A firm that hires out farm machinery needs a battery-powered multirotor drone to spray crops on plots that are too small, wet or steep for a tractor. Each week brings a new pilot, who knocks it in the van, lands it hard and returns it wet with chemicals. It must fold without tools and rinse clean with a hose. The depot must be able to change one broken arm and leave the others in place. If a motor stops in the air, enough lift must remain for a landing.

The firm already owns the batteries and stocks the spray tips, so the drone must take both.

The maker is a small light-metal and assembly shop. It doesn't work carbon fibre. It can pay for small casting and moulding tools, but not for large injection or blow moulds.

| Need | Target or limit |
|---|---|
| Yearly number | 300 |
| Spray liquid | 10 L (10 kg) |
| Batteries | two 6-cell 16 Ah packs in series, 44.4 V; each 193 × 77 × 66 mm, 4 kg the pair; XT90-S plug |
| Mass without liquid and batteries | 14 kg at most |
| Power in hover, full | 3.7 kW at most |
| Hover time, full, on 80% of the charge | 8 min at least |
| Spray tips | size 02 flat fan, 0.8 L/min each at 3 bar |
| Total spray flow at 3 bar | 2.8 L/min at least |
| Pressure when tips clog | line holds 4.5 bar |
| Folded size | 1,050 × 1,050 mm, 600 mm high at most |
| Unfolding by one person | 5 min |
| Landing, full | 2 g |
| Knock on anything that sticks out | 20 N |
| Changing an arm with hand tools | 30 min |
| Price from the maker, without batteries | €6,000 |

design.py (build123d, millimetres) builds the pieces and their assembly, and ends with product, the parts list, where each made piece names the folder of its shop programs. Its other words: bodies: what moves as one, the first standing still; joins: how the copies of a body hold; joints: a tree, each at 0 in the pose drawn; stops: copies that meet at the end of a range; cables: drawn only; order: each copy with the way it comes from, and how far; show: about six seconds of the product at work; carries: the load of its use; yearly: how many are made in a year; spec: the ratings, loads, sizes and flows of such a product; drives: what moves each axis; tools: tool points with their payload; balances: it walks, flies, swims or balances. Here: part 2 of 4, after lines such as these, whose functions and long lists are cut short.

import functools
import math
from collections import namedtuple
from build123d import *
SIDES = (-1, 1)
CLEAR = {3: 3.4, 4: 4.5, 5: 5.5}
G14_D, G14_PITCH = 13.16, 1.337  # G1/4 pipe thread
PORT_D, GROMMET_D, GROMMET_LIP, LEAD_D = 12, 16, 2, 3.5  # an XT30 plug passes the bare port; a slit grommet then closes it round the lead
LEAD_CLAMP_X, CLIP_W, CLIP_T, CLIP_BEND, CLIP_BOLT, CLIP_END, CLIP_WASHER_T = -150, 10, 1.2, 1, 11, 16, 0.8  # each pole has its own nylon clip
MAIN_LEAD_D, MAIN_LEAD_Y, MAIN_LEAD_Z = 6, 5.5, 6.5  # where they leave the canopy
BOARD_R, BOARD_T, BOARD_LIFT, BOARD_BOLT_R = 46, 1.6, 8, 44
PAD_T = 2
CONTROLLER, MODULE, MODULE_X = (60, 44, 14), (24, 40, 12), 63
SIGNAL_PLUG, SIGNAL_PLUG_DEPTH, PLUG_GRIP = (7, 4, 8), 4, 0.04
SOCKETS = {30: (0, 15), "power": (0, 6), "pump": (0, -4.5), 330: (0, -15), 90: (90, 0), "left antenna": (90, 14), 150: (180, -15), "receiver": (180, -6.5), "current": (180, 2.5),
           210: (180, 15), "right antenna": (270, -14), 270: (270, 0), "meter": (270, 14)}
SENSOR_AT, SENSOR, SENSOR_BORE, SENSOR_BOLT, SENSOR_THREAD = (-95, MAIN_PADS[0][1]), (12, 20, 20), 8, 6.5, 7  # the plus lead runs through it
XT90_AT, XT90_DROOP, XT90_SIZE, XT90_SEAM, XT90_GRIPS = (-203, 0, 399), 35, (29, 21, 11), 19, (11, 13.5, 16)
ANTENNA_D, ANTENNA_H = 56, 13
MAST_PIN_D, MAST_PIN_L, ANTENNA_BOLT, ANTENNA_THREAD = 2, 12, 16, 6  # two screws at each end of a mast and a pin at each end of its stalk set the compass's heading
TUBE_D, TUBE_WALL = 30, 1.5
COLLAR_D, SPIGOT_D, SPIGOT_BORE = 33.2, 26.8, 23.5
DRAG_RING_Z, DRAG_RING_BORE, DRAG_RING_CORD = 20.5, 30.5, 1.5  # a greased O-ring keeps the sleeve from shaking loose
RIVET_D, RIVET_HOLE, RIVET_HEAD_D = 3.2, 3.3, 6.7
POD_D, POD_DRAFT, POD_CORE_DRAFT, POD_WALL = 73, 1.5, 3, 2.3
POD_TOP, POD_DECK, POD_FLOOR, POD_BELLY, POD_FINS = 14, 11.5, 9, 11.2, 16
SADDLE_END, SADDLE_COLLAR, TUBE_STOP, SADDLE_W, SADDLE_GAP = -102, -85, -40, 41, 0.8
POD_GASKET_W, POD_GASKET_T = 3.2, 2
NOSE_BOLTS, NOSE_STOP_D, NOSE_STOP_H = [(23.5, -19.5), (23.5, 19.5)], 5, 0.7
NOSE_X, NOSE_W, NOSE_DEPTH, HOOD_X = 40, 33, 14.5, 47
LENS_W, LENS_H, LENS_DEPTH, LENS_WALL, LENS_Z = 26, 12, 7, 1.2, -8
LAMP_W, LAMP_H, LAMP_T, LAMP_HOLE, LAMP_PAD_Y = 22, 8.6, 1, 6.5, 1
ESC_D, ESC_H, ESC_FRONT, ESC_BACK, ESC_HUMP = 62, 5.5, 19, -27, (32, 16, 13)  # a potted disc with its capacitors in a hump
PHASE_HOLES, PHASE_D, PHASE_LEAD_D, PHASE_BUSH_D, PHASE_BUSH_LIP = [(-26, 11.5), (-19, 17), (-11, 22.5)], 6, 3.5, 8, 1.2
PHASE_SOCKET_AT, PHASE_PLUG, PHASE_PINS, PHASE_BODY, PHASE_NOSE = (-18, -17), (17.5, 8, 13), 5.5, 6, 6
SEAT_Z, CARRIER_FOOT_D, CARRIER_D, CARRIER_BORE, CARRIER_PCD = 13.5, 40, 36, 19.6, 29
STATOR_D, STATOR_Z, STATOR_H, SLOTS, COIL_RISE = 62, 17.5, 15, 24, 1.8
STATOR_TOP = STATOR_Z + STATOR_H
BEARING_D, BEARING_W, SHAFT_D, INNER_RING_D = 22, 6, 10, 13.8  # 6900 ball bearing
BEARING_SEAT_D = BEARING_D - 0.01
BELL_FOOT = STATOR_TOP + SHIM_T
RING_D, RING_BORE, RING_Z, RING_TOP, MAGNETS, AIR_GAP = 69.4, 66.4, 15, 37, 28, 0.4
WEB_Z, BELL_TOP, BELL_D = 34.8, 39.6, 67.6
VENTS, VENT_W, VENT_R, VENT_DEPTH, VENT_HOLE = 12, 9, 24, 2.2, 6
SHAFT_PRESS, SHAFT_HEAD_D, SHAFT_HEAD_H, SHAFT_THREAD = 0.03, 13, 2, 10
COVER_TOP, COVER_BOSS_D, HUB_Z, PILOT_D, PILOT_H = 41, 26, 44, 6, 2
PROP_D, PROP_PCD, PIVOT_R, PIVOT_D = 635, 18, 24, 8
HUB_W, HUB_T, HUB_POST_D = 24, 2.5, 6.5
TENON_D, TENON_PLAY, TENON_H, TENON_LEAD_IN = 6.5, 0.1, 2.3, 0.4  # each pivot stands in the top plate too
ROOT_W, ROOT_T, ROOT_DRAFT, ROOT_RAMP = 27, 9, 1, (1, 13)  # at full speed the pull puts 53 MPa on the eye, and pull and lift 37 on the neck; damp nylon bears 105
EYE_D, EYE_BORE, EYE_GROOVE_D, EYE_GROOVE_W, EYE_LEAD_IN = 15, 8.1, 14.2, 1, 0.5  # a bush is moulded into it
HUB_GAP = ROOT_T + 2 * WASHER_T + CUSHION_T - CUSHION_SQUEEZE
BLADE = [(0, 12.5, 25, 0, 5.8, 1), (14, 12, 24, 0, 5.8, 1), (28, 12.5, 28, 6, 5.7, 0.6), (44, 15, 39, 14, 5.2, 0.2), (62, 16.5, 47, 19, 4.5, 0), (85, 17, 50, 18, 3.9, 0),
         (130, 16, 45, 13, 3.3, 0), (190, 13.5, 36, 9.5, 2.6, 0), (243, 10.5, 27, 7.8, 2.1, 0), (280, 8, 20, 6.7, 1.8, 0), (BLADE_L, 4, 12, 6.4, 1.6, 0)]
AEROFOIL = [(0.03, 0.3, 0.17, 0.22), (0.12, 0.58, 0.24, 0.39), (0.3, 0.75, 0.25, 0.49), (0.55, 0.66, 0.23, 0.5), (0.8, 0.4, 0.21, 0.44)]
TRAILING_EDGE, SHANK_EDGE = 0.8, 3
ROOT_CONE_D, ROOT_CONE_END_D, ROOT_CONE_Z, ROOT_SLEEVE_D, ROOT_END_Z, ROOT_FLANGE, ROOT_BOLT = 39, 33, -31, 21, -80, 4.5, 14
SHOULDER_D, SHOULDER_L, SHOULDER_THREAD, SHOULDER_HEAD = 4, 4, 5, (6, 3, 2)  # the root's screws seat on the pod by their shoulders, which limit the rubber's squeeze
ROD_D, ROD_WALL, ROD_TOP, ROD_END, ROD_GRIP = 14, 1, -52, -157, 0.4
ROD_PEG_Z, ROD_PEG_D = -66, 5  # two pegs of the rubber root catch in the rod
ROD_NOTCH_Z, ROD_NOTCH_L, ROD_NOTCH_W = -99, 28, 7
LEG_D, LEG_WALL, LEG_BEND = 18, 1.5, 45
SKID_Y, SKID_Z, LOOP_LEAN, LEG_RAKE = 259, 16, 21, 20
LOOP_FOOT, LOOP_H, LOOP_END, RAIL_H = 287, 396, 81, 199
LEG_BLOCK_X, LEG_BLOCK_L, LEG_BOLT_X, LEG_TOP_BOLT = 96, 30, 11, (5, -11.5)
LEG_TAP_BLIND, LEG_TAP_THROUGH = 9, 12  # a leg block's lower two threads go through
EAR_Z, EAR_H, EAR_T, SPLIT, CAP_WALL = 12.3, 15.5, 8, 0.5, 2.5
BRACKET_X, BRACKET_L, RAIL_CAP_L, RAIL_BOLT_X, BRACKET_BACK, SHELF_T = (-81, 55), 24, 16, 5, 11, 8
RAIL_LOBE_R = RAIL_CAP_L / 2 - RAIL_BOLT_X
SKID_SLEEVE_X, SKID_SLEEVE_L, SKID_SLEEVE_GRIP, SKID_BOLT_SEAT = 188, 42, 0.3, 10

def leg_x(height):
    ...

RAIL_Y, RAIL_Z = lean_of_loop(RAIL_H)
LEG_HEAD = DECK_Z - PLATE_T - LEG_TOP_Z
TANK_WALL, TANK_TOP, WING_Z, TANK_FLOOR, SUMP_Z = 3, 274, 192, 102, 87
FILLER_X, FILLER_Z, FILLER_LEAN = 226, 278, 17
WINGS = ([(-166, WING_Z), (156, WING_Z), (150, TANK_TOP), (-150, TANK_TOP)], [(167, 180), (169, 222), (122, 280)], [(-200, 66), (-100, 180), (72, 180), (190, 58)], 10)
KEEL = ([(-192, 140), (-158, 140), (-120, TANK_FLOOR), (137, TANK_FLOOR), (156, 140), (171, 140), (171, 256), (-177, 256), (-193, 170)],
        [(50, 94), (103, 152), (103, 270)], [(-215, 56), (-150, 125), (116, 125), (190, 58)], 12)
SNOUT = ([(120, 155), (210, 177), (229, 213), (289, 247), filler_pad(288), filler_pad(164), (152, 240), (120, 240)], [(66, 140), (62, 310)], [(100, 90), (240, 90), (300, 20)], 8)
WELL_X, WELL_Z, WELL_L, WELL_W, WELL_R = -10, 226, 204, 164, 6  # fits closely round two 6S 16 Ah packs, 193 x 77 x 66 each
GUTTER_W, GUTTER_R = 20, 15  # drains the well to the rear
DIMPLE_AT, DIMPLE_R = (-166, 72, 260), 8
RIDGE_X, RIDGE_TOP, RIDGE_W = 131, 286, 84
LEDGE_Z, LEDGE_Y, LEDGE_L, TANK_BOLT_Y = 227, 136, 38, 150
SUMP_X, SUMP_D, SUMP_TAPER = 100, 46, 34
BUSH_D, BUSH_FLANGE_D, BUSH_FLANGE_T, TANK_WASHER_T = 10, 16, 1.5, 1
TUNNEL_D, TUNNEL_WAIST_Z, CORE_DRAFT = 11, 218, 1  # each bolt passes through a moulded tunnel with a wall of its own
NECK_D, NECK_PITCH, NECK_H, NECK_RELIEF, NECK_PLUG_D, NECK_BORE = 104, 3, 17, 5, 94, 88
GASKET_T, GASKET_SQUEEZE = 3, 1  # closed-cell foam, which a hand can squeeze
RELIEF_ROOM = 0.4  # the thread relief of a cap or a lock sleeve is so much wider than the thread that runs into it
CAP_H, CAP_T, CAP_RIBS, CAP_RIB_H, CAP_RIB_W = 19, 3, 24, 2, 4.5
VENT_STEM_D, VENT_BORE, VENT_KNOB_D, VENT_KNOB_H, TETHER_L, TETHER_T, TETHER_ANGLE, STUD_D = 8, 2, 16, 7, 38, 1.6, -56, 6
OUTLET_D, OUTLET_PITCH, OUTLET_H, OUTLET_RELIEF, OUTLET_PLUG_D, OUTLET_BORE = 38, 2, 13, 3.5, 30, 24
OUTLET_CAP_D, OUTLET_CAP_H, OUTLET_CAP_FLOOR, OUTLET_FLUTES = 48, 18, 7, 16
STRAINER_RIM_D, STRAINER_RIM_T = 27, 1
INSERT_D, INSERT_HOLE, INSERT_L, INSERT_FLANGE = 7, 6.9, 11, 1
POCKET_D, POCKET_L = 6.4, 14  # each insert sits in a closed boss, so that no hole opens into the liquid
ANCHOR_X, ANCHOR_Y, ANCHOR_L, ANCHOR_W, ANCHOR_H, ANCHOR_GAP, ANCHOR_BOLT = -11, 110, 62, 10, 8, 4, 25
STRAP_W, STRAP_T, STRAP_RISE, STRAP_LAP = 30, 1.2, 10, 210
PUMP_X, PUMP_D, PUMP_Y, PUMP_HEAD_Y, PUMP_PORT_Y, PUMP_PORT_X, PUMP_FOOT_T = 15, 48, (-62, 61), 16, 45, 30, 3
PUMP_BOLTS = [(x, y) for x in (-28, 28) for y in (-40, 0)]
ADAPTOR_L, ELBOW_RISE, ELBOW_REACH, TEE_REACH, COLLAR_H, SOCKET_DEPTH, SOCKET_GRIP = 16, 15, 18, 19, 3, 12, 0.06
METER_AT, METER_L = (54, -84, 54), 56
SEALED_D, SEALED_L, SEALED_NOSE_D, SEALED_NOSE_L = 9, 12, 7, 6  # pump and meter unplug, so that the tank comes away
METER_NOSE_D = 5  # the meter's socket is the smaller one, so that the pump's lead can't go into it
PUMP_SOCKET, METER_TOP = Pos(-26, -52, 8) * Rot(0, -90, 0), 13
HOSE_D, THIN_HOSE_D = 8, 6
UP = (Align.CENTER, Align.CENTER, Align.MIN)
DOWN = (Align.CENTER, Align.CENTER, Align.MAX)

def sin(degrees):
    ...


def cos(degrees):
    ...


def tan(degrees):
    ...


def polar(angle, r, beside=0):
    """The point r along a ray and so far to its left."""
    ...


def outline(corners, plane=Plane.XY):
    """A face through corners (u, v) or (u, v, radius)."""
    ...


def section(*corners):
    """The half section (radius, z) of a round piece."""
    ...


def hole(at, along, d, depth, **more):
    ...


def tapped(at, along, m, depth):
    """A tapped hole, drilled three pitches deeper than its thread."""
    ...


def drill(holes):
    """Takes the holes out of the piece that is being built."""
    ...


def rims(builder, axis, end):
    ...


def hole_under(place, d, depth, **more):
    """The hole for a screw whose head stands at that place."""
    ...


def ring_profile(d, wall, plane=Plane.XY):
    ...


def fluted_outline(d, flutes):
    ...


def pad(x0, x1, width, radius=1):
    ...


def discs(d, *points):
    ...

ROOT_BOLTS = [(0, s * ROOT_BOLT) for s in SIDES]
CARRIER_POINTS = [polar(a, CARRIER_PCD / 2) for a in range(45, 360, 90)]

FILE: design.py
def make_pod_gasket():  # keeps the spray out; the pod drains through the tube's slot
    eye = NOSE_STOP_D / 2 + POD_GASKET_W
    with BuildPart() as gasket:
        with BuildSketch() as plan:
            add(pad(TUBE_STOP, 0, TUBE_D - 6 + 2 * POD_GASKET_W))  # its ends butt against the tube
            for inset, mode in ((0.2, Mode.ADD), (0.2 + POD_GASKET_W, Mode.SUBTRACT)):
                Circle(POD_D / 2 - inset, mode=mode)
                add(pad(0, NOSE_X - inset, NOSE_W - 2 * inset, 2), mode=mode)
            with Locations(*NOSE_BOLTS):
                Circle(eye)
            fillet([v for v in plan.vertices() if any(abs(math.dist((v.X, v.Y), p) - eye) < 0.01 for p in NOSE_BOLTS)], 0.8)
            with Locations(*NOSE_BOLTS):
                Circle(NOSE_STOP_D / 2, mode=Mode.SUBTRACT)
            Rectangle(POD_D, TUBE_D - 6, align=(Align.MAX, Align.CENTER), mode=Mode.SUBTRACT)  # the leads come in here
        extrude(amount=POD_GASKET_T)
    return gasket.part


def lens_body(inset):
    with BuildPart() as body:
        extrude(pad(inset - LENS_W / 2, LENS_W / 2 - inset, LENS_H - 2 * inset, 2.6 - inset), LENS_DEPTH - inset, taper=2)
        fillet(body.edges().group_by(Axis.Z)[-1], 2.1 - inset)
    return body.part


def make_lamp_lens():
    outside, inside = lens_body(0), lens_body(LENS_WALL)
    with BuildPart() as lens:
        add(outside)
        add(inside, mode=Mode.SUBTRACT)
    return lens.part


def make_lamp_board():
    with BuildPart() as board:
        Box(LAMP_W, LAMP_H, LAMP_T, align=UP)
    return board.part


# ---------------------------------------------------------------- Motors and propellers

CARRIER_OUTSIDE = [(CARRIER_D / 2 - 0.5, STATOR_TOP), (CARRIER_D / 2, STATOR_TOP - 0.5), (CARRIER_D / 2, STATOR_Z), (CARRIER_FOOT_D / 2, STATOR_Z), (CARRIER_FOOT_D / 2, SEAT_Z + 0.3), (CARRIER_FOOT_D / 2 - 0.3, SEAT_Z)]
CARRIER_HOLES = [tapped((x, y, SEAT_Z), (0, 0, 1), 3, 7) for x, y in CARRIER_POINTS]


def bearing_seat(face, inward):
    return [(BEARING_D / 2 + 0.4, face), (BEARING_SEAT_D / 2, face + 0.4 * inward), (BEARING_SEAT_D / 2, face + BEARING_W * inward), (CARRIER_BORE / 2, face + BEARING_W * inward)]


def make_stator_carrier():
    with BuildPart() as carrier:
        revolve(section(*CARRIER_OUTSIDE, *bearing_seat(SEAT_Z, 1), *bearing_seat(STATOR_TOP, -1)[::-1]), Axis.Z)
        drill(CARRIER_HOLES)
    return carrier.part


SHAFT_HOLE = tapped((0, 0, SEAT_Z), (0, 0, 1), 6, SHAFT_THREAD + 2)


def make_motor_shaft():
    r, seat, head = SHAFT_D / 2, (SHAFT_D + SHAFT_PRESS) / 2, SHAFT_HEAD_D / 2
    with BuildPart() as shaft:
        revolve(section((0, SEAT_Z), (r - 0.4, SEAT_Z), (r, SEAT_Z + 0.4), (r, BELL_FOOT), (seat, BELL_FOOT), (seat, BELL_TOP), (head, BELL_TOP),
                        (head, BELL_TOP + SHAFT_HEAD_H - 0.4), (head - 0.4, BELL_TOP + SHAFT_HEAD_H), (0, BELL_TOP + SHAFT_HEAD_H)), Axis.Z)
        drill([SHAFT_HOLE])
    return shaft.part


PROP_POINTS = [polar(a, PROP_PCD / 2) for a in range(45, 360, 90)]
PIVOT_POINTS = [(s * PIVOT_R, 0) for s in (1, -1)]
BELL_SPIGOT_D = RING_BORE - 0.06
BELL_OUTSIDE = [(INNER_RING_D / 2 - 0.3, BELL_FOOT), (INNER_RING_D / 2 - 0.3, WEB_Z), (BELL_SPIGOT_D / 2 - 0.3, WEB_Z), (BELL_SPIGOT_D / 2, WEB_Z + 0.3), (BELL_SPIGOT_D / 2, RING_TOP), (BELL_D / 2, RING_TOP), (BELL_D / 2, BELL_TOP)]


def make_bell_cap():
    with BuildPart() as cap:
        revolve(section((SHAFT_D / 2, BELL_FOOT), *BELL_OUTSIDE, (SHAFT_D / 2 + 0.5, BELL_TOP), (SHAFT_D / 2, BELL_TOP - 0.5)), Axis.Z)
        with BuildSketch(Plane.XY.offset(BELL_TOP)):  # channels of the cooling fan
            with PolarLocations(VENT_R + VENT_W, VENTS):
                SlotCenterToCenter(2 * VENT_W, VENT_W)
        extrude(amount=-VENT_DEPTH, mode=Mode.SUBTRACT)
        with PolarLocations(VENT_R, VENTS):
            Hole(VENT_HOLE / 2, 2 * BELL_TOP)
        drill([tapped((x, y, BELL_TOP), (0, 0, -1), 3, BELL_TOP - WEB_Z + 1) for x, y in PROP_POINTS])
    return cap.part


COVER_OUTSIDE = [(PILOT_D / 2 - 0.4, HUB_Z + PILOT_H), (PILOT_D / 2 - 0.02, HUB_Z + PILOT_H - 0.4), (PILOT_D / 2 - 0.02, HUB_Z), (COVER_BOSS_D / 2, HUB_Z), (COVER_BOSS_D / 2, COVER_TOP),
                 (BELL_D / 2 - 0.4, COVER_TOP), (BELL_D / 2, COVER_TOP - 0.4), (BELL_D / 2, BELL_TOP)]
COVER_POCKET_D, COVER_POCKET_H = SHAFT_HEAD_D + 0.1, SHAFT_HEAD_H + 0.5
COVER_HOLES = [hole((x, y, HUB_Z), (0, 0, -1), CLEAR[3], HUB_Z - BELL_TOP + 2) for x, y in PROP_POINTS]


def make_bell_cover():
    with BuildPart() as cover:
        revolve(section((0, HUB_Z + PILOT_H), *COVER_OUTSIDE, (0, BELL_TOP)), Axis.Z)
        drill([hole((0, 0, BELL_TOP), (0, 0, 1), COVER_POCKET_D, COVER_POCKET_H), *COVER_HOLES])
    return cover.part


def hub_outline():
    with BuildSketch() as shape:
        SlotCenterToCenter(2 * PIVOT_R, HUB_W)
    return shape.sketch


def make_prop_hub():
    with BuildPart() as hub:
        extrude(hub_outline(), HUB_T)
        extrude(discs(HUB_POST_D, *PROP_POINTS), HUB_T + HUB_GAP)
        extrude(discs(PIVOT_D, *PIVOT_POINTS), HUB_T + HUB_GAP)
        extrude(discs(TENON_D - TENON_PLAY, *PIVOT_POINTS), HUB_T + HUB_GAP + TENON_H)
        chamfer(rims(hub, Axis.Z, -1), TENON_LEAD_IN)
        drill([hole((x, y, 0), (0, 0, 1), d, HUB_T + HUB_GAP + TENON_H) for d, points in ((CLEAR[3], PROP_POINTS), (4, PIVOT_POINTS)) for x, y in points])
        drill([hole((0, 0, 0), (0, 0, 1), PILOT_D, HUB_T)])
    return hub.part


TENON_HOLES = [hole((x, y, 0), (0, 0, 1), TENON_D - 0.2, HUB_T + 3, ream=TENON_D) for x, y in PIVOT_POINTS]  # square-edged, to seat on the pivots' shoulders


def hub_plate_blank():
    with BuildPart() as blank:
        extrude(hub_outline(), HUB_T)
        drill([hole((x, y, 0), (0, 0, 1), CLEAR[3], HUB_T) for x, y in PROP_POINTS])
    return blank.part


def make_hub_plate():  # ties the two pivots together against the blades' pull
    blank = hub_plate_blank()
    with BuildPart() as plate:
        add(blank)
        drill(TENON_HOLES)
    return plate.part


def blade_swing():
    """The angle at which a blade's root meets a post of the hub."""
    x, y = PROP_POINTS[0][0] - PIVOT_R, PROP_POINTS[0][1]
    return math.degrees(math.atan2(y, x) - math.asin((ROOT_W + HUB_POST_D) / 2 / math.hypot(x, y)))


EYE_INSIDE = [(EYE_BORE / 2 + EYE_LEAD_IN, ROOT_T / 2), (EYE_BORE / 2, ROOT_T / 2 - EYE_LEAD_IN), (EYE_BORE / 2, EYE_LEAD_IN - ROOT_T / 2), (EYE_BORE / 2 + EYE_LEAD_IN, -ROOT_T / 2)]


def eye_section(inside):
    half = [(EYE_D / 2, ROOT_T / 2), (EYE_D / 2, EYE_GROOVE_W / 2), (EYE_GROOVE_D / 2, EYE_GROOVE_W / 2)]
    return section(*half, *[(r, -z) for r, z in half[::-1]], *inside[::-1])


def make_blade_bush():
    with BuildPart() as bush:
        revolve(eye_section(EYE_INSIDE), Axis.Z)
    return bush.part


def blade_eye():
    """The ring round the bush; it slopes down into the shank."""
    side = [(-ROOT_W, ROOT_T / 2), (ROOT_RAMP[0], ROOT_T / 2), (ROOT_RAMP[1], ROOT_T / 6), (ROOT_W, ROOT_T / 6)]
    with BuildPart() as eye:
        extrude(discs(ROOT_W, (0, 0)), ROOT_T / 2, both=True, taper=ROOT_DRAFT)
        extrude(outline(side + [(x, -z) for x, z in side[::-1]], Plane.XZ), ROOT_W, both=True, mode=Mode.INTERSECT)
    return eye.part


@functools.cache
def make_blade_ccw():
    eye = blade_eye()
    with BuildPart() as blade:
        for x, lead, chord, pitch, thick, blend in BLADE:
            edge = (TRAILING_EDGE + blend * (SHANK_EDGE - TRAILING_EDGE)) / 2

            def point(share, lift):
                y = lead - share * chord
                return y, y * tan(pitch) + lift

            def height(foil, shank):
                return max((foil + blend * (shank - foil)) * thick, TRAILING_EDGE / 2)
            with BuildSketch(Plane.YZ.offset(x)):
                with BuildLine():
                    above = [point(s, height(foil, shank)) for s, foil, _, shank in AEROFOIL]
                    below = [point(s, -height(foil, shank)) for s, _, foil, shank in AEROFOIL]
                    skin = Spline(point(1, edge), *above[::-1], point(0, 0), *below, point(1, -edge))
                    Line(skin @ 1, skin @ 0)
                make_face()
        loft()
        add(eye)
        revolve(eye_section([(0, ROOT_T / 2), (0, -ROOT_T / 2)]), Axis.Z, mode=Mode.SUBTRACT)
    return blade.part


def make_blade_cw():
    with BuildPart() as blade:
        add(make_blade_ccw())
        mirror(about=Plane.XZ, mode=Mode.REPLACE)
    return blade.part


# ---------------------------------------------------------------- Drop rods

def root_body():
    with BuildPart() as root:
        revolve(section((0, -POD_FINS), (ROOT_CONE_D / 2, -POD_FINS), (ROOT_CONE_END_D / 2, ROOT_CONE_Z, 1.5), (ROOT_SLEEVE_D / 2 + 0.3, ROOT_CONE_Z, 1),
                        (ROOT_SLEEVE_D / 2 - 0.3, ROOT_END_Z, 1), (0, ROOT_END_Z)), Axis.Z)
    return root.part


ROOT_HOLLOW = hole((0, 0, -POD_FINS), (0, 0, -1), ROD_D, -POD_FINS - ROD_TOP - 4)  # lets the rod bend away on impact


def make_rod_root():
    body = root_body()
    with BuildPart() as root:
        add(body)
        with BuildSketch(Plane.XY.offset(-POD_FINS - ROOT_FLANGE)):  # room for the screw heads
            with PolarLocations(ROOT_BOLT + 4, 2, 90):
                SlotCenterToCenter(8, 6.2)
        extrude(amount=ROOT_CONE_Z, mode=Mode.SUBTRACT)
        drill([ROOT_HOLLOW, hole((0, 0, ROOT_END_Z), (0, 0, 1), ROD_D - ROD_GRIP, ROD_TOP - ROOT_END_Z)])
        with Locations(*[Plane((0, s * (ROD_D / 2 - ROD_WALL), ROD_PEG_Z), z_dir=(0, s, 0)) for s in SIDES]):
            Cylinder(ROD_PEG_D / 2, 2 * ROD_WALL, align=UP)
        drill([hole((x, y, -POD_FINS), (0, 0, -1), SHOULDER_D, ROOT_FLANGE) for x, y in ROOT_BOLTS])
    return root.part


ROD_HOLES = [hole((ROD_TOP - ROD_PEG_Z, -ROD_D / 2, 0), (0, 1, 0), ROD_PEG_D, ROD_D + 2)]


def make_drop_rod():
    with BuildPart() as rod:
        extrude(ring_profile(ROD_D, ROD_WALL, Plane.YZ), ROD_TOP - ROD_END)
        with BuildSketch():  # the hose comes in here
            with Locations((ROD_TOP - ROD_NOTCH_Z, 0)):
                SlotOverall(ROD_NOTCH_L, ROD_NOTCH_W)
        extrude(amount=-ROD_D, mode=Mode.SUBTRACT)
        drill(ROD_HOLES)
    return rod.part


# ---------------------------------------------------------------- Landing gear

LOOP_CORNERS = [(-LOOP_END, LOOP_H), (-leg_x(LOOP_H), LOOP_H), (-LOOP_FOOT, 0), (LOOP_FOOT, 0), (leg_x(LOOP_H), LOOP_H), (LOOP_END, LOOP_H)]
LOOP_HOLES = [hole((s * SKID_SLEEVE_X, 0, LEG_D / 2), (0, 0, -1), CLEAR[3], LEG_D + 2) for s in SIDES]
RAIL_HALF, COPE_D = round(leg_x(RAIL_H)) - 1, LEG_D + 0.1
RAIL_VENT = hole((0, 0, -LEG_D / 2), (0, 0, 1), 3, 4)  # lets the air out while it is welded


def make_landing_loop():
    with BuildPart() as loop:
        with BuildLine() as centre:
            FilletPolyline(*LOOP_CORNERS, radius=LEG_BEND)
        sweep(ring_profile(LEG_D, LEG_WALL, Plane((*LOOP_CORNERS[0], 0), z_dir=(-1, 0, 0))), centre.line)
        drill(LOOP_HOLES)
    return loop.part


def make_tank_rail():
    with BuildPart() as rail:
        extrude(ring_profile(LEG_D, LEG_WALL, Plane.YZ), RAIL_HALF, both=True)
        for s in SIDES:  # coped to the legs
            with Locations(Plane((s * leg_x(RAIL_H), 0, 0), z_dir=(-s * sin(LEG_RAKE), cos(LEG_RAKE), 0))):
                Cylinder(COPE_D / 2, 3 * LEG_D, mode=Mode.SUBTRACT)
        drill([RAIL_VENT])
    return rail.part


def tube_seat(corners):
    """The profile of a clamp half: the tube lies along x, and y points away from the craft."""
    with BuildSketch(Plane.YZ) as profile:
        add(outline(corners))
        Circle(LEG_D / 2, mode=Mode.SUBTRACT)
    return profile.sketch


def leg_block_profile():
    return tube_seat([(-SPLIT, -EAR_H), (-SPLIT, EAR_H + 0.3), (EAR_T, EAR_H + 0.3), (EAR_T, LEG_HEAD, 0.5), (-17, LEG_HEAD, 1), (-17, 4, 4), (-10, -EAR_H, 2)])


def bracket_profile():
    shelf, reach = WING_Z - RAIL_Z, TANK_BOLT_Y - RAIL_Y - 7
    return tube_seat([(-SPLIT, shelf - SHELF_T, 1), (-SPLIT, EAR_H), (-BRACKET_BACK, EAR_H, 2), (-BRACKET_BACK - 1, shelf, 1), (reach, shelf, 1), (reach, shelf - SHELF_T, 2)])


def cap_profile():
    with BuildSketch(Plane.YZ) as profile:
        add(outline([(SPLIT, -EAR_H), (EAR_T, -EAR_H, 0.5), (EAR_T, EAR_H, 0.5), (SPLIT, EAR_H)]))
        Circle(LEG_D / 2 + CAP_WALL)
        with Locations((SPLIT, 0)):
            Rectangle(LEG_D, 2 * LEG_D, align=(Align.MAX, Align.CENTER), mode=Mode.SUBTRACT)
        Circle(LEG_D / 2, mode=Mode.SUBTRACT)
    return profile.sketch


def ears(x):
    return [(e * x, s * EAR_Z) for e in SIDES for s in SIDES]


def cap_holes(x):
    return [hole((u, EAR_T, z), (0, -1, 0), CLEAR[3], EAR_T + 1) for u, z in ears(x)]


LEG_BLOCK_HOLES = [tapped((x, -SPLIT, z), (0, -1, 0), 3, LEG_TAP_BLIND if z > 0 else LEG_TAP_THROUGH) for x, z in ears(LEG_BOLT_X)]
LEG_BLOCK_HOLES += [tapped((s * LEG_TOP_BOLT[0], LEG_TOP_BOLT[1], LEG_HEAD), (0, 0, -1), 4, 10) for s in SIDES]
BRACKET_HOLES = [tapped((x, -SPLIT, z), (0, -1, 0), 3, BRACKET_BACK + 1) for x, z in ears(RAIL_BOLT_X)]
BRACKET_HOLES += [tapped((0, TANK_BOLT_Y - RAIL_Y, WING_Z - RAIL_Z), (0, 0, -1), 5, SHELF_T + 2)]


def make_leg_block():
    with BuildPart() as block:
        extrude(leg_block_profile(), LEG_BLOCK_L / 2, both=True)
        drill(LEG_BLOCK_HOLES)
    return block.part


def make_leg_cap():
    with BuildPart() as cap:
        extrude(cap_profile(), LEG_BLOCK_L / 2, both=True)
        drill(cap_holes(LEG_BOLT_X))
    return cap.part


def make_tank_bracket():
    with BuildPart() as bracket:
        extrude(bracket_profile(), BRACKET_L / 2, both=True)
        drill(BRACKET_HOLES)
    return bracket.part


def make_rail_cap():
    with BuildPart() as cap:
        extrude(cap_profile(), RAIL_CAP_L / 2, both=True)
        with BuildSketch(Plane.XZ):  # a round lobe for each screw
            Rectangle(RAIL_CAP_L, 2 * (EAR_H - RAIL_LOBE_R))
            with GridLocations(2 * RAIL_BOLT_X, 2 * (EAR_H - RAIL_LOBE_R), 2, 2):
                Circle(RAIL_LOBE_R)
        extrude(amount=LEG_D, both=True, mode=Mode.INTERSECT)
        drill(cap_holes(RAIL_BOLT_X))
    return cap.part


def skid_sleeve_body():
    half = [(SKID_SLEEVE_L / 2, 0), (SKID_SLEEVE_L / 2, SKID_Z - 1, 2), (14, SKID_Z - 1, 1), (12, SKID_Z - 2.5, 1), (9, SKID_Z, 2)]
    with BuildPart() as body:
        revolve(outline(half + [(-c[0], *c[1:]) for c in half[::-1]]), Axis.X, 180)
        with Locations((0, 0, SKID_BOLT_SEAT)):  # room for the bolt's head or its nut
            Cylinder(4.2, SKID_Z, align=UP, mode=Mode.SUBTRACT)
        Cylinder(CLEAR[3] / 2, SKID_Z, align=UP, mode=Mode.SUBTRACT)
    return body.part


def make_skid_sleeve():
    body = skid_sleeve_body()
    with BuildPart() as sleeve:
        add(body)
        Cylinder((LEG_D - SKID_SLEEVE_GRIP) / 2, 2 * SKID_SLEEVE_L, rotation=(0, 90, 0), mode=Mode.SUBTRACT)
    return sleeve.part


# ---------------------------------------------------------------- Tank

def hull(side, front, plan, radius, inset):
    """The solid that has these three views, with all its edges rounded."""
    views = ((Plane.XZ, side), (Plane.YZ, front + [(-y, z) for y, z in front[::-1]]), (Plane.XY, plan + [(x, -y) for x, y in plan[::-1]]))
    with BuildPart() as solid:
        for plane, corners in views:
            with BuildSketch(plane):
                Polygon(*corners, align=None)
                offset(amount=-radius, kind=Kind.INTERSECTION)
            extrude(amount=400, both=True, mode=Mode.ADD if plane == Plane.XZ else Mode.INTERSECT)
        offset(amount=radius - inset, kind=Kind.ARC)
        if hollows := creases(solid.part):
            fillet(hollows, 6 + inset)
    return solid.part


def creases(shape):
    """The edges at which two faces meet at an angle."""
    sides = {}
    for face in shape.faces():
        for edge in face.edges():
            sides.setdefault(edge, []).append(face)
    return [e for e, f in sides.items() if len(f) == 2 and e.length > 0.001 and f[0].normal_at(e @ 0.5).get_angle(f[1].normal_at(e @ 0.5)) > 3]


def recess(plan, z, radius, inset):
    with BuildPart() as room:
        extrude(Pos(0, 0, z - inset) * plan, 70, dir=(0, 0, 1), taper=-5)
        fillet(room.edges().group_by(Axis.Z)[0], radius + inset)
    return room.part


def well_plan(inset):
    front, rear, side, gutter = WELL_X + WELL_L / 2 + inset, WELL_X - WELL_L / 2 - inset, WELL_W / 2 + inset, GUTTER_W / 2 + inset
    half = [(front, side, WELL_R + 3 + inset), (rear, side, WELL_R + 3 + inset), (rear, gutter, GUTTER_R - inset), (-2 * WELL_L, gutter)]
    return outline(half + [(c[0], -c[1], *c[2:]) for c in half[::-1]])


def tunnel(inset):
    r = TUNNEL_D / 2 + inset
    ends = [(r + abs(z - TUNNEL_WAIST_Z) * tan(CORE_DRAFT), z) for z in (WING_Z - 1, TUNNEL_WAIST_Z, LEDGE_Z + 1)]
    with BuildPart() as core:
        revolve(section((0, WING_Z - 1), *ends, (0, LEDGE_Z + 1)), Axis.Z)
    return core.part


def pocket(inset):
    """What a pin of the mould leaves under an insert's seat, or the boss round it."""
    r, depth = POCKET_D / 2 + inset, POCKET_L + inset
    with BuildPart() as core:
        revolve(section((0, 0), (r, 0), (r - depth * tan(CORE_DRAFT), -depth, 1 + inset), (0, -depth)), Axis.Z)
    return core.part


TANK_BOLT_POINTS = [(x, s * TANK_BOLT_Y) for s in SIDES for x in BRACKET_X]
ANCHOR_POINTS = [(ANCHOR_X + e * ANCHOR_BOLT, s * ANCHOR_Y) for s in SIDES for e in SIDES]
PUMP_POINTS = [(PUMP_X + x, y) for x, y in PUMP_BOLTS]
INSERT_SEATS = [Pos(x, y, TANK_TOP) for x, y in ANCHOR_POINTS] + [Pos(x, y, TANK_FLOOR) * Rot(180, 0, 0) for x, y in PUMP_POINTS]


@functools.cache
def tank_body(inset):
    """The tank's outside, or the room inside it."""
    wings, keel, snout = (hull(*views, inset) for views in (WINGS, KEEL, SNOUT))
    well = recess(well_plan(inset), WELL_Z, WELL_R, inset)
    ledge = pad(-LEDGE_L / 2 - inset, LEDGE_L / 2 + inset, 70 + 2 * inset, 7 + inset)
    ledges = [recess(Pos(x, s * (LEDGE_Y + 35)) * ledge, LEDGE_Z, 4, inset) for x in BRACKET_X for s in SIDES]
    cores = [Pos(x, y) * tunnel(inset) for x, y in TANK_BOLT_POINTS] + [seat * pocket(inset) for seat in INSERT_SEATS]
    ridge = hull([(RIDGE_X - 13, 255), (RIDGE_X + 13, 255), (RIDGE_X + 8, RIDGE_TOP), (RIDGE_X - 8, RIDGE_TOP)], [(RIDGE_W / 2 + 8, 250), (RIDGE_W / 2, 290)], [(0, 90), (200, 90)], 7, inset)
    flare = (TANK_FLOOR + 10 - SUMP_Z) * tan(SUMP_TAPER)
    radius = SUMP_D / 2 + inset * (tan(SUMP_TAPER) - 1 / cos(SUMP_TAPER))
    with BuildPart() as tank:
        add([wings, keel])
        fillet(creases(tank.part), 4 + inset)
        add(snout)
        fillet(creases(tank.part), 2 + inset)
        add([well, *ledges], mode=Mode.SUBTRACT)
        fillet(creases(tank.part), 6 - inset)
        add(ridge)
        revolve(Pos(SUMP_X, 0) * section((0, SUMP_Z + inset), (radius, SUMP_Z + inset, 6 - inset), (radius + flare, TANK_FLOOR + 10 + inset), (0, TANK_FLOOR + 10 + inset)), Axis((SUMP_X, 0, 0), (0, 0, 1)))
        fillet(creases(tank.part), 1 + inset)
        add(cores, mode=Mode.SUBTRACT)
        with Locations(*[(DIMPLE_AT[0], s * DIMPLE_AT[1], DIMPLE_AT[2]) for s in SIDES]):
            Sphere(DIMPLE_R + inset, mode=Mode.SUBTRACT)
    return tank.part


FILLER = Pos(FILLER_X, 0, FILLER_Z) * Rot(0, FILLER_LEAN, 0)
TANK_HOLES = [hole_under(FILLER, NECK_PLUG_D, TANK_WALL + 1), hole((SUMP_X, 0, SUMP_Z), (0, 0, 1), OUTLET_PLUG_D, TANK_WALL + 1)]
TANK_HOLES += [hole_under(seat, INSERT_HOLE, INSERT_L + 0.5) for seat in INSERT_SEATS]


def make_tank():  # rotationally moulded at this yearly number, with welded neck and spigot
    with BuildPart() as tank:
        add(tank_body(0))
        add(tank_body(TANK_WALL), mode=Mode.SUBTRACT)
        drill(TANK_HOLES)
    return tank.part


def spigot_outside(d, pitch, height, relief, plug):
    """A threaded stub, from its free end down. Its shoulder is pressed on the tank's wall and spin-welded; the plug only centres it."""
    root = d / 2 - 0.75 * pitch
    return [(d / 2 - 0.5, height), (d / 2, height - 0.5), (d / 2, relief), (root, relief), (root, 0), (plug / 2, 0), (plug / 2, 0.5 - TANK_WALL), (plug / 2 - 0.5, -TANK_WALL)]

NECK_OUTSIDE = spigot_outside(NECK_D, NECK_PITCH, NECK_H, NECK_RELIEF, NECK_PLUG_D)
OUTLET_OUTSIDE = spigot_outside(OUTLET_D, OUTLET_PITCH, OUTLET_H, OUTLET_RELIEF, OUTLET_PLUG_D)
NECK_INSIDE = [(NECK_BORE / 2, NECK_H), (NECK_BORE / 2, -TANK_WALL)]
OUTLET_INSIDE = [(STRAINER_RIM_D / 2 + 0.1, OUTLET_H), (STRAINER_RIM_D / 2 + 0.1, OUTLET_H - STRAINER_RIM_T), (OUTLET_BORE / 2, OUTLET_H - STRAINER_RIM_T), (OUTLET_BORE / 2, -TANK_WALL)]


def make_filler_neck():
    with BuildPart() as neck:
        revolve(section(*NECK_OUTSIDE, *NECK_INSIDE[::-1]), Axis.Z)
    return neck.part


def make_outlet_spigot():
    with BuildPart() as spigot:
        revolve(section(*OUTLET_OUTSIDE, *OUTLET_INSIDE[::-1]), Axis.Z)
    return spigot.part


BUSH_L = LEDGE_Z - WING_Z
BUSH_OUTSIDE = [(BUSH_D / 2 - 0.5, -BUSH_L), (BUSH_D / 2, 0.5 - BUSH_L), (BUSH_D / 2, 0), (BUSH_FLANGE_D / 2, 0), (BUSH_FLANGE_D / 2, BUSH_FLANGE_T)]


def make_tank_bush():  # takes the bolt's squeeze, while its flange holds the wing down on the bracket
    with BuildPart() as bush:
        revolve(section(*BUSH_OUTSIDE, (CLEAR[5] / 2, BUSH_FLANGE_T), (CLEAR[5] / 2, -BUSH_L)), Axis.Z)
    return bush.part


def make_filler_gasket():
    with BuildPart() as gasket:
        extrude(ring_profile(NECK_D, (NECK_D - NECK_BORE) / 2), GASKET_T)
    return gasket.part


def make_outlet_gasket():
    with BuildPart() as gasket:
        extrude(ring_profile(OUTLET_D - 1, (OUTLET_D - 1 - OUTLET_BORE) / 2), GASKET_T)
    return gasket.part


def filler_cap_body():
    """The cap's outside; z = 0 is the face that presses the gasket."""
    skirt, foot = NECK_D / 2 + CAP_T, CAP_T - CAP_H
    with BuildPart() as cap:
        revolve(section((0, foot), (skirt + 0.5, foot), (skirt, CAP_T, 2.5), (0, CAP_T)), Axis.Z)
        rib = extrude(Pos(0, 0, foot) * pad(skirt - 1, skirt + CAP_RIB_H, CAP_RIB_W), CAP_H - CAP_T, taper=1.5, mode=Mode.PRIVATE)
        with PolarLocations(0, CAP_RIBS):
            add(rib)
        extrude(Pos(0, 0, CAP_T) * discs(STUD_D, (TETHER_L, 0)), 3, taper=1)  # holds the vent plug's tether
    return cap.part


def make_filler_cap():
    body = filler_cap_body()
    with BuildPart() as cap:
        add(body)
        Cylinder(NECK_D / 2, CAP_H, align=DOWN, mode=Mode.SUBTRACT)
        Cylinder((NECK_D + RELIEF_ROOM) / 2, NECK_RELIEF, align=DOWN, mode=Mode.SUBTRACT)
        Cylinder(VENT_STEM_D / 2, CAP_T, align=UP, mode=Mode.SUBTRACT)
    return cap.part


def make_vent_plug():
    stem = VENT_STEM_D / 2
    barb = [(stem - 0.5, -CAP_T - 2.5), (stem + 0.7, -CAP_T - 0.5), (stem + 0.7, -CAP_T)]
    with BuildPart() as plug:
        with BuildSketch():
            with Locations((TETHER_L / 2, 0)):
                Rectangle(TETHER_L, 5)
            with Locations((TETHER_L, 0)):
                Circle(STUD_D + 1)
                Circle(STUD_D / 2 - 0.2, mode=Mode.SUBTRACT)
        extrude(amount=TETHER_T)
        revolve(section((0, -CAP_T - 2.5), *barb, (stem + 0.2, -CAP_T), (stem + 0.2, 0), (VENT_KNOB_D / 2, 0), (VENT_KNOB_D / 2, 2.5, 1),
                        (VENT_KNOB_D / 4 + 1, 2.5), (VENT_KNOB_D / 4 + 0.5, VENT_KNOB_H, 1), (0, VENT_KNOB_H)), Axis.Z)
        Hole(VENT_BORE / 2, VENT_KNOB_H)  # lets air in as the tank empties
    return plug.part


OUTLET_SKIRT = OUTLET_CAP_H - OUTLET_CAP_FLOOR


def make_outlet_cap():
    with BuildPart() as cap:
        extrude(Pos(0, 0, -OUTLET_SKIRT) * fluted_outline(OUTLET_CAP_D, OUTLET_FLUTES), OUTLET_CAP_H)
        Cylinder(OUTLET_D / 2, OUTLET_SKIRT, align=DOWN, mode=Mode.SUBTRACT)
        Cylinder((OUTLET_D + RELIEF_ROOM) / 2, OUTLET_RELIEF, align=DOWN, mode=Mode.SUBTRACT)
        Cylinder(G14_D / 2, OUTLET_CAP_FLOOR, align=UP, mode=Mode.SUBTRACT)  # G1/4 port
    return cap.part


ANCHOR_HOLES = [hole((s * ANCHOR_BOLT, 0, ANCHOR_GAP), (0, 0, -1), CLEAR[4], ANCHOR_GAP + 2) for s in SIDES]


def anchor_profile():
    half = [(STRAP_W / 2 + 1, ANCHOR_GAP, 2.5), (STRAP_W / 2 + 1, 0), (ANCHOR_L / 2, 0), (ANCHOR_L / 2, ANCHOR_GAP, 1.5), (STRAP_W / 2 + 5.5, ANCHOR_GAP), (STRAP_W / 2 + 2, ANCHOR_H, 2)]
    return outline(half + [(-c[0], *c[1:]) for c in half[::-1]], Plane.XZ)


def make_strap_anchor():
    with BuildPart() as anchor:
        extrude(anchor_profile(), ANCHOR_W / 2, both=True)
        drill(ANCHOR_HOLES)
    return anchor.part


# ---------------------------------------------------------------- Standard parts

BUTTON = {3: (5.7, 1.65, 2), 4: (7.6, 2.2, 2.5), 5: (9.5, 2.75, 3), 6: (10.5, 3.3, 4)}  # ISO 7380: head, its height, key
SOCKET = {3: (5.5, 3, 2.5), 5: (8.5, 5, 4)}  # ISO 4762
LOCK_NUT = {3: (5.5, 2.4, 4), 4: (7, 2.9, 5)}  # ISO 10511: across flats, their height, its height


def shank(m, length):
    return [(0, -length), (0.39 * m, -length), (m / 2, 0.12 * m - length), (m / 2, 0)]


def hexagon(across, z=0):
    with BuildSketch(Plane.XY.offset(z)) as shape:
        RegularPolygon(across / 2, 6, major_radius=False)
    return shape.sketch


@functools.cache
def make_button_screw(m, length, flange=0):
    head, height, key = BUTTON[m]
    with BuildPart() as screw:
        with BuildSketch(Plane.XZ):
            with BuildLine():
                Polyline((0.22 * head, height), (0, height), *shank(m, length), (head / 2, 0), (head / 2, 0.15 * height))
                RadiusArc((head / 2, 0.15 * height), (0.22 * head, height), -0.6 * head)
            make_face()
        revolve(axis=Axis.Z)
        if flange:
            Cylinder(flange / 2, 1.2, align=UP)
        extrude(hexagon(key, height), -0.6 * height, mode=Mode.SUBTRACT)
    return screw.part


@functools.cache
def make_socket_screw(m, length):
    head, height, key = SOCKET[m]
    with BuildPart() as screw:
        revolve(section(*shank(m, length), (head / 2, 0), (head / 2, 0.9 * height), (0.45 * head, height), (0, height)), Axis.Z)
        extrude(hexagon(key, height), -0.55 * height, mode=Mode.SUBTRACT)
    return screw.part


def make_shoulder_screw(m):
    """It stands on the face of its shoulder."""
    head, height, key = SHOULDER_HEAD
    top = SHOULDER_L + height
    with BuildPart() as screw:
        revolve(section(*shank(m, SHOULDER_THREAD), (SHOULDER_D / 2, 0), (SHOULDER_D / 2, SHOULDER_L), (head / 2, SHOULDER_L), (head / 2, top - 0.1 * height), (0.45 * head, top), (0, top)), Axis.Z)
        extrude(hexagon(key, top), -0.55 * height, mode=Mode.SUBTRACT)
    return screw.part


def make_lock_nut(m):
    across, flats, height = LOCK_NUT[m]
    with BuildPart() as nut:
        extrude(hexagon(across), flats)
        Cylinder(across / 2 - 0.15, height, align=UP)
        Hole(m / 2, height)
    return nut.part


def make_standoff():
    with BuildPart() as standoff:
        Cylinder(3.25, BOARD_LIFT, align=UP)
        chamfer(standoff.edges().filter_by(GeomType.CIRCLE), 0.44)
        extrude(Rot(0, 0, 30) * hexagon(5.5), BOARD_LIFT, mode=Mode.INTERSECT)
        Hole(1.5, BOARD_LIFT)
    return standoff.part


def make_spring_pin(d, length):
    """ISO 8752, as it sits in its hole; its slot faces -y."""
    with BuildPart() as pin:
        Cylinder(d / 2, length, align=UP)
        chamfer(pin.edges().filter_by(GeomType.CIRCLE), 0.1 * d)
        Hole(0.3 * d, length)
        Box(0.12 * d, d, length, align=(Align.CENTER, Align.MAX, Align.MIN), mode=Mode.SUBTRACT)
    return pin.part


def make_rivet():
    r, grip = RIVET_D / 2, TUBE_D / 2 - SPIGOT_BORE / 2 + 0.2
    with BuildPart() as rivet:
        revolve(section((0, 0.4), (1, 0.4), (1, 1.3), (2.2, 1.1), (RIVET_HEAD_D / 2, 0.45), (RIVET_HEAD_D / 2, 0), (r, 0), (r, -grip), (2.3, -grip - 1.2), (1.7, -grip - 2.6), (0, -grip - 2.6)), Axis.Z)
    return rivet.part


CLIP_LEGS = 2 * CLIP_T + 0.2


def make_lead_clamp():
    """A P-clip: the lead runs along y, and the screw stands toward +x."""
    loop, bend = (MAIN_LEAD_D + CLIP_T) / 2, CLIP_BEND + CLIP_T / 2
    centre, upper = loop + CLIP_T / 2, CLIP_LEGS - CLIP_T / 2
    fall = math.degrees(math.asin((centre - upper - bend) / (loop + bend)))
    knee = (loop + bend) * cos(fall)
    with BuildPart() as clip:
        with BuildLine(Plane.XZ) as band:
            Line((CLIP_END, CLIP_T / 2), (0, CLIP_T / 2))
            CenterArc((0, centre), loop, -90, -270 - fall)
            CenterArc((knee, upper + bend), bend, 180 - fall, 90 + fall)
            Line((knee, upper), (CLIP_END, upper))
        with BuildSketch(Plane((CLIP_END, 0, CLIP_T / 2), (0, 1, 0), (-1, 0, 0))):
            Rectangle(CLIP_W, CLIP_T)
        sweep(path=band.line)
        drill([hole((CLIP_BOLT, 0, 0), (0, 0, 1), CLEAR[4], CLIP_LEGS)])
        fillet(clip.edges().filter_by(Axis.Z).group_by(Axis.X)[-1], 0.4 * CLIP_W)
    return clip.part


def make_tube_plug():
    """Its three thin ribs are wider than the bore, and bend as it goes in."""
    rib, core = LEG_D / 2 - LEG_WALL + 0.3, LEG_D / 2 - LEG_WALL - 1
    ribs = [corner for z in (-3, -6, -9) for corner in ((core, z), (rib, z), (rib, z - 0.4), (core, z - 1))]
    with BuildPart() as plug:
        revolve(section((0, 1.6), (LEG_D / 2, 1.6, 1), (LEG_D / 2, 0), (core, 0), *ribs, (core - 1.2, -10), (core - 1.2, 0), (0, 0)), Axis.Z)
    return plug.part


def make_drag_ring():
    with BuildPart() as ring:
        Torus((DRAG_RING_BORE + DRAG_RING_CORD) / 2, DRAG_RING_CORD / 2)
    return ring.part


def make_ring(bore, d, height):
    with BuildPart() as ring:
        extrude(ring_profile(d, (d - bore) / 2), height)
    return ring.part


def make_patch(d, thickness):
    with BuildPart() as patch:
        Cylinder(d / 2, thickness, align=UP)
    return patch.part


def make_grommet(d, bore, flange, lip, wall):
    """Pushed into a hole of diameter d until its barb springs out behind the wall."""
    under = -wall - lip
    with BuildPart() as grommet:
        revolve(section((bore / 2, lip, 0.3), (flange / 2, lip, 0.4 * lip), (flange / 2, 0), (d / 2, 0), (d / 2, -wall), (d / 2 + 0.45 * lip, -wall),
                        (d / 2 - 0.5, under), (bore / 2, under, 0.3)), Axis.Z)
    return grommet.part


def make_cable_tie(held):
    """Drawn closed round a landing tube and what it holds, of that diameter."""
    with BuildPart() as tie:
        for strap, mode in ((1, Mode.ADD), (0, Mode.SUBTRACT)):
            tube, hose, apart = LEG_D / 2 + strap, held / 2 + strap, (LEG_D + held) / 2
            turn = math.degrees(math.acos((tube - hose) / apart))
            with BuildSketch():
                Circle(tube)
                with Locations((apart, 0)):
                    Circle(hose)
                Polygon(polar(-turn, tube), (apart + hose * cos(turn), -hose * sin(turn)), (apart + hose * cos(turn), hose * sin(turn)), polar(turn, tube), align=None)
            extrude(amount=1.25, both=True, mode=mode)
        with Locations((0, -LEG_D / 2 - 2.3)):
            Box(5, 3.6, 4.7)
    return tie.part


def make_insert():
    with BuildPart() as insert:
        revolve(section((0, -INSERT_L), (INSERT_D / 2 - 1, -INSERT_L), (INSERT_D / 2, 1 - INSERT_L), (INSERT_D / 2, 0), (5, 0), (5, INSERT_FLANGE), (2, INSERT_FLANGE), (2, 2 - INSERT_L), (0, 2 - INSERT_L)), Axis.Z)
    return insert.part


# ---------------------------------------------------------------- Bought units

def make_stator():
    yoke = CARRIER_D / 2 + 3
    with BuildPart() as stator:
        with BuildSketch(Plane.XY.offset(STATOR_Z)):
            Circle(STATOR_D / 2)
            Circle(STATOR_D / 2 - 1.5, mode=Mode.SUBTRACT)
            with PolarLocations(STATOR_D / 2, SLOTS, 180 / SLOTS):
                Rectangle(5, 1.8, mode=Mode.SUBTRACT)
            Circle(yoke)
            Circle(CARRIER_D / 2 + 0.02, mode=Mode.SUBTRACT)
        extrude(amount=STATOR_H)
        with BuildSketch(Plane.YZ.offset(yoke - 0.4)):
            with Locations((0, STATOR_Z + STATOR_H / 2)):
                RectangleRounded(5, STATOR_H + 2 * COIL_RISE, 1.7)
        coil = extrude(amount=STATOR_D / 2 - yoke - 0.6, mode=Mode.PRIVATE)
        with PolarLocations(0, SLOTS):
            add(coil)
    return stator.part


def make_magnet_ring():
    with BuildPart() as ring:
        with BuildSketch(Plane.XY.offset(STATOR_Z)):
            with PolarLocations(STATOR_D / 2 + AIR_GAP, MAGNETS):
                Rectangle(2.2, 5.8, align=(Align.MIN, Align.CENTER))
        extrude(amount=STATOR_H)
        extrude(ring_profile(RING_D, (RING_D - RING_BORE) / 2, Plane.XY.offset(RING_Z)), RING_TOP - RING_Z)
    return ring.part


def make_case(length, width, height, radius=3):
    with BuildPart() as case:
        extrude(pad(-length / 2, length / 2, width, radius), height)
        if height > 2 * PAD_T:
            chamfer(case.edges().group_by(Axis.Z)[-1], 1)
    return case.part


def make_antenna():
    with BuildPart() as antenna:
        revolve(section((0, 0), (ANTENNA_D / 2 - 4, 0), (ANTENNA_D / 2 + 1, 5, 3), (ANTENNA_D / 2 - 7, ANTENNA_H - 1, 12), (0, ANTENNA_H)), Axis.Z)
        drill([hole((s * ANTENNA_BOLT, 0, 0), (0, 0, 1), 3, ANTENNA_THREAD) for s in SIDES])
    return antenna.part


def keyed(width, height, plane):
    """The keyed outline of an XT plug, whose bevelled end is its minus pole."""
    key = height / 4
    return outline([(-width / 2, -height / 2), (width / 2 - key, -height / 2), (width / 2, key - height / 2), (width / 2, height / 2 - key), (width / 2 - key, height / 2), (-width / 2, height / 2)], plane)


def make_xt_socket(width, height, body, nose, pins, leg, way):
    """Its two legs go into the board along the way given."""
    with BuildPart() as socket:
        extrude(keyed(width, height, Plane.XY), body)
        extrude(keyed(width - 2, height - 2, Plane.XY), body + nose)
        with BuildSketch(Plane.XY.offset(body)):
            with GridLocations(pins, 0, 2, 1):
                Circle(height / 5)
        extrude(amount=nose, mode=Mode.SUBTRACT)
        with Locations(*[Plane((s * pins / 2, 0, 2), z_dir=way) for s in SIDES]):
            Cylinder(leg / 2, height / 2 + BOARD_T + 0.8, align=UP)
    return socket.part


def make_xt_plug(width, height, length, nose, pins, poles=2):
    with BuildPart() as plug:
        extrude(keyed(width, height, Plane.XY), length)
        extrude(keyed(width - 2 - PLUG_GRIP, height - 2 - PLUG_GRIP, Plane.XY), nose, mode=Mode.SUBTRACT)
        with GridLocations(pins, 0, poles, 1):
            with Locations((0, 0, 1)):
                Cylinder(height / 5, nose, align=UP)
    return plug.part


def make_battery_plug():
    length, width, height = XT90_SIZE
    body = make_xt_plug(width, height, length, 10, 2 * MAIN_LEAD_Y)
    with BuildPart() as plug:
        add(body)
        chamfer(plug.edges().group_by(Axis.Z)[-1], 1.5)
        seam = Plane.XY.offset(XT90_SEAM)  # of the cap over its solder cups
        extrude(keyed(width + 1, height + 1, seam) - keyed(width - 0.8, height - 0.8, seam), 0.6, mode=Mode.SUBTRACT)
        with Locations(*[(0, s * height / 2, z) for s in SIDES for z in XT90_GRIPS]):
            Box(width / 2, 1, 1.2, mode=Mode.SUBTRACT)
    return plug.part


PHASE_SOCKET = Pos(*PHASE_SOCKET_AT, ESC_H + PHASE_PLUG[1] / 2) * Rot(0, 90, 0) * Rot(0, 0, 90)


def make_speed_controller():
    """With the keyed socket for the phase leads on top."""
    (length, width, height), (wide, high, _) = ESC_HUMP, PHASE_PLUG
    with BuildPart() as controller:
        Cylinder(ESC_D / 2, ESC_H, align=UP)
        extrude(pad(ESC_BACK, ESC_FRONT, ESC_D + 2), ESC_H, mode=Mode.INTERSECT)
        extrude(pad(ESC_BACK, ESC_BACK + length, width, 3), height)
        extrude(keyed(wide, high, Plane(PHASE_SOCKET)), PHASE_BODY)
        extrude(keyed(wide - 2, high - 2, Plane(PHASE_SOCKET)), PHASE_BODY + PHASE_NOSE)
        with BuildSketch(Plane(PHASE_SOCKET).offset(PHASE_BODY)):
            with GridLocations(PHASE_PINS, 0, len(PHASE_HOLES), 1):
                Circle(high / 5)
        extrude(amount=PHASE_NOSE, mode=Mode.SUBTRACT)
    return controller.part


def socket_floor(name):
    """Where a plug stands in the flight controller, z pointing out."""
    angle, beside = SOCKETS[name]
    return Pos(*polar(angle, CONTROLLER[angle % 180 // 90] / 2 - SIGNAL_PLUG_DEPTH, beside), CONTROLLER[2] / 2) * Rot(0, 0, angle) * Rot(0, 90, 0) * Rot(0, 0, 90)


def make_flight_controller():
    case = make_case(*CONTROLLER)
    with BuildPart() as controller:
        add(case)
        for name in SOCKETS:
            extrude(keyed(SIGNAL_PLUG[0] - PLUG_GRIP, SIGNAL_PLUG[1] - PLUG_GRIP, Plane(socket_floor(name))), SIGNAL_PLUG[2], mode=Mode.SUBTRACT)
    return controller.part


def make_signal_plug():
    with BuildPart() as plug:
        extrude(keyed(*SIGNAL_PLUG[:2], Plane.XY), SIGNAL_PLUG[2])
        chamfer(plug.edges().group_by(Axis.Z)[0], 0.4)
    return plug.part


def sealed_nose(d, plane, grip=0):
    """The outline of a sealed plug's nose, with the flat that keys it."""
    with BuildSketch(plane) as nose:
        Circle((d + grip) / 2)
        with Locations((d / 2, 0)):
            Rectangle(2, d, mode=Mode.SUBTRACT)
    return nose.sketch


def make_sealed_plug(nose_d):
    with BuildPart() as plug:
        revolve(section((0, 0), (SEALED_D / 2, 0), (SEALED_D / 2, SEALED_L / 2, 1), (LEAD_D / 2 + 1, SEALED_L), (0, SEALED_L)), Axis.Z)
        extrude(sealed_nose(nose_d, Plane.XY, PLUG_GRIP), -SEALED_NOSE_L)
    return plug.part


def make_current_sensor():
    case = make_case(*SENSOR, 1.5)
    with BuildPart() as sensor:
        add(case)
        drill([hole((-SENSOR[0] / 2, 0, SENSOR[2] / 2), (1, 0, 0), SENSOR_BORE, SENSOR[0])] + [hole((0, s * SENSOR_BOLT, 0), (0, 0, 1), 3, SENSOR_THREAD) for s in SIDES])
    return sensor.part


def make_strap():
    """A hook-and-loop strap, threaded under both anchors and closed over the empty well."""
    with BuildPart() as strap:
        for grow, mode in ((STRAP_T, Mode.ADD), (0, Mode.SUBTRACT)):
            y, low, high = ANCHOR_Y + ANCHOR_W / 2 + grow, ANCHOR_GAP - grow, ANCHOR_H + grow
            with BuildSketch(Plane.YZ):
                with BuildLine():
                    Polyline((-y, high), (-y, low), (y, low), (y, high))
                    ThreePointArc((y, high), (0, high + STRAP_RISE), (-y, high))
                make_face()
            extrude(amount=STRAP_W / 2, both=True, mode=mode)
        with BuildSketch(Plane.YZ):  # the end that laps over
            with BuildLine():
                y, high = ANCHOR_Y + ANCHOR_W / 2, ANCHOR_H + STRAP_T / 2
                under = ThreePointArc((y, high), (0, high + STRAP_RISE), (-y, high), mode=Mode.PRIVATE).trim(0.5 - STRAP_LAP / y / 4, 0.5 + STRAP_LAP / y / 4)
                add([under, top := Pos(0, 1.5 * STRAP_T) * under])
                for end in (0, 1):
                    Line(under @ end, top @ end)
            make_face()
        extrude(amount=STRAP_W / 2, both=True)
    return strap.part


def make_strainer():
    r, rim = OUTLET_BORE / 2 - 0.1, STRAINER_RIM_D / 2
    with BuildPart() as strainer:
        revolve(section((0, -18), (r - 3, -18), (r, 0), (r, 8 - STRAINER_RIM_T), (rim, 8 - STRAINER_RIM_T), (rim, 8), (r - 1, 8), (r - 1, 0), (r - 3.9, -17), (0, -17)), Axis.Z)
        with PolarLocations(r - 1.5, 8):
            with Locations((0, 0, -9)):
                Box(6, 3.5, 13, mode=Mode.SUBTRACT)  # windows that carry the mesh
    return strainer.part


def make_pump():
    """Its shaft lies along y; the head with the two G1/4 ports is at +y."""
    back, front = PUMP_Y
    foot = PUMP_D / 2 - 1
    head = [(-25, -22, 3), (25, -22, 3), (21, foot, 8), (-21, foot, 8)]
    with BuildPart() as pump:
        with Locations(Plane((0, back, 0), z_dir=(0, 1, 0))):
            Cylinder(PUMP_D / 2, PUMP_HEAD_Y - back, align=UP)
        fillet(rims(pump, Axis.Y, 0), 3)
        extrude(outline(head, Plane.XZ.offset(-PUMP_HEAD_Y)), front - PUMP_HEAD_Y - 2, dir=(0, 1, 0))
        with BuildSketch(Plane.XZ.offset(2 - front)):  # the five screws and the valve chambers of the cover
            with Locations((-20, -17), (20, -17), (-18, 4), (18, 4), (0, 18)):
                Circle(2.7)
            with Locations((0, -11)):
                SlotOverall(28, 13)
            with Locations((-8, 4), (8, 4)):
                SlotOverall(20, 8, rotation=90)
        extrude(amount=-2)
        with Locations(Plane((0, front, -11), z_dir=(0, 1, 0))):  # the bypass valve's cap
            Cylinder(4.5, 4, align=UP)
        with Locations(PUMP_SOCKET):
            Cylinder(SEALED_D / 2 + 0.5, 8, align=DOWN)
        extrude(sealed_nose(SEALED_NOSE_D, Plane(PUMP_SOCKET)), -SEALED_NOSE_L, mode=Mode.SUBTRACT)
        with Locations((0, PUMP_PORT_Y, 0)):
            Cylinder(9, 2 * PUMP_PORT_X, rotation=(0, 90, 0))
        with BuildSketch(Plane.XY.offset(foot)):
            with Locations((0, -20)):
                RectangleRounded(66, 52, 5)
        extrude(amount=PUMP_FOOT_T)
        drill([hole((x, y, foot), (0, 0, 1), CLEAR[4], PUMP_FOOT_T) for x, y in PUMP_BOLTS])
        drill([hole((s * PUMP_PORT_X, PUMP_PORT_Y, 0), (-s, 0, 0), d, depth) for s in SIDES for d, depth in ((G14_D, 9), (6, PUMP_PORT_X))])
        drill([hole((0, y, 0), (0, 1, 0), d, length) for y, d, length in ((back, 6.1, 94), (back + 11, 27, 52), (PUMP_HEAD_Y + 3, 22, 10))])
    return pump.part


def make_pump_rotor():
    back = PUMP_Y[0]
    with BuildPart() as rotor:
        for x, y, d, length in ((0, back + 0.5, 6, 93.4), (0, back + 12, 26, 50), (1.5, PUMP_HEAD_Y + 4, 16, 8)):  # shaft, magnets, eccentric
            with Locations(Plane((x, y, 0), z_dir=(0, 1, 0))):
                Cylinder(d / 2, length, align=UP)
    return rotor.part


def make_flow_meter():
    with BuildPart() as meter:
        Cylinder(8.5, METER_L, rotation=(0, 90, 0))
        with Locations((0, 0, METER_TOP)):
            Cylinder(15, 24, align=DOWN)
        fillet(meter.faces().sort_by(Axis.Z)[-1].edges(), 2)
        extrude(sealed_nose(METER_NOSE_D, Plane.XY.offset(METER_TOP)), -SEALED_NOSE_L, mode=Mode.SUBTRACT)
        drill([hole((s * METER_L / 2, 0, 0), (-s, 0, 0), d, depth) for s in SIDES for d, depth in ((G14_D, 9), (6, METER_L / 2))])
    return meter.part


def make_adaptor(bore, depth):
    """A nickel-plated body with a G1/4 stub; its other end takes a thread or a hose."""
    with BuildPart() as adaptor:
        extrude(hexagon(16), ADAPTOR_L - 5)
        Cylinder(7.8, ADAPTOR_L, align=UP)
        Cylinder(G14_D / 2, 7, align=DOWN)
        drill([hole((0, 0, ADAPTOR_L), (0, 0, -1), bore, depth), hole((0, 0, -7), (0, 0, 1), 5.6, ADAPTOR_L + 7)])
    return adaptor.part


def push_in_legs(legs):
    """Adds to a fitting its sockets (start, direction, length, hose) and their passages."""
    for start, way, length, hose in legs:
        revolve(Plane(start, z_dir=way) * section((0, 0), (hose / 2 + 2, 0), (hose / 2 + 2, length - 11), (hose / 2 + 3, length - 9), (hose / 2 + 3, length - 0.5), (hose / 2 + 2.5, length), (0, length)), Axis(start, way))
    for start, way, length, hose in legs:
        mouth = Vector(start) + Vector(way) * length
        drill([hole(mouth, -Vector(way), hose + 2.4, COLLAR_H), hole(mouth, -Vector(way), hose - SOCKET_GRIP, SOCKET_DEPTH), hole(mouth, -Vector(way), hose - 2.4, length + 1.5)])


def make_elbow():
    with BuildPart() as elbow:
        Cylinder(G14_D / 2, 6, align=DOWN)
        extrude(hexagon(14), 4)
        revolve(section((0, 4), (6.5, 4), (6.5, ELBOW_RISE + 6.5, 6), (0, ELBOW_RISE + 6.5)), Axis.Z)
        push_in_legs([((0, 0, ELBOW_RISE), (1, 0, 0), ELBOW_REACH, HOSE_D)])
        drill([hole((0, 0, -6), (0, 0, 1), 5.4, ELBOW_RISE + 8)])
    return elbow.part


def make_tee(run):
    with BuildPart() as tee:
        push_in_legs([((0, 0, 0), (s, 0, 0), TEE_REACH, run) for s in SIDES] + [((0, 0, 0), (0, 0, 1), TEE_REACH + 1, HOSE_D)])
    return tee.part
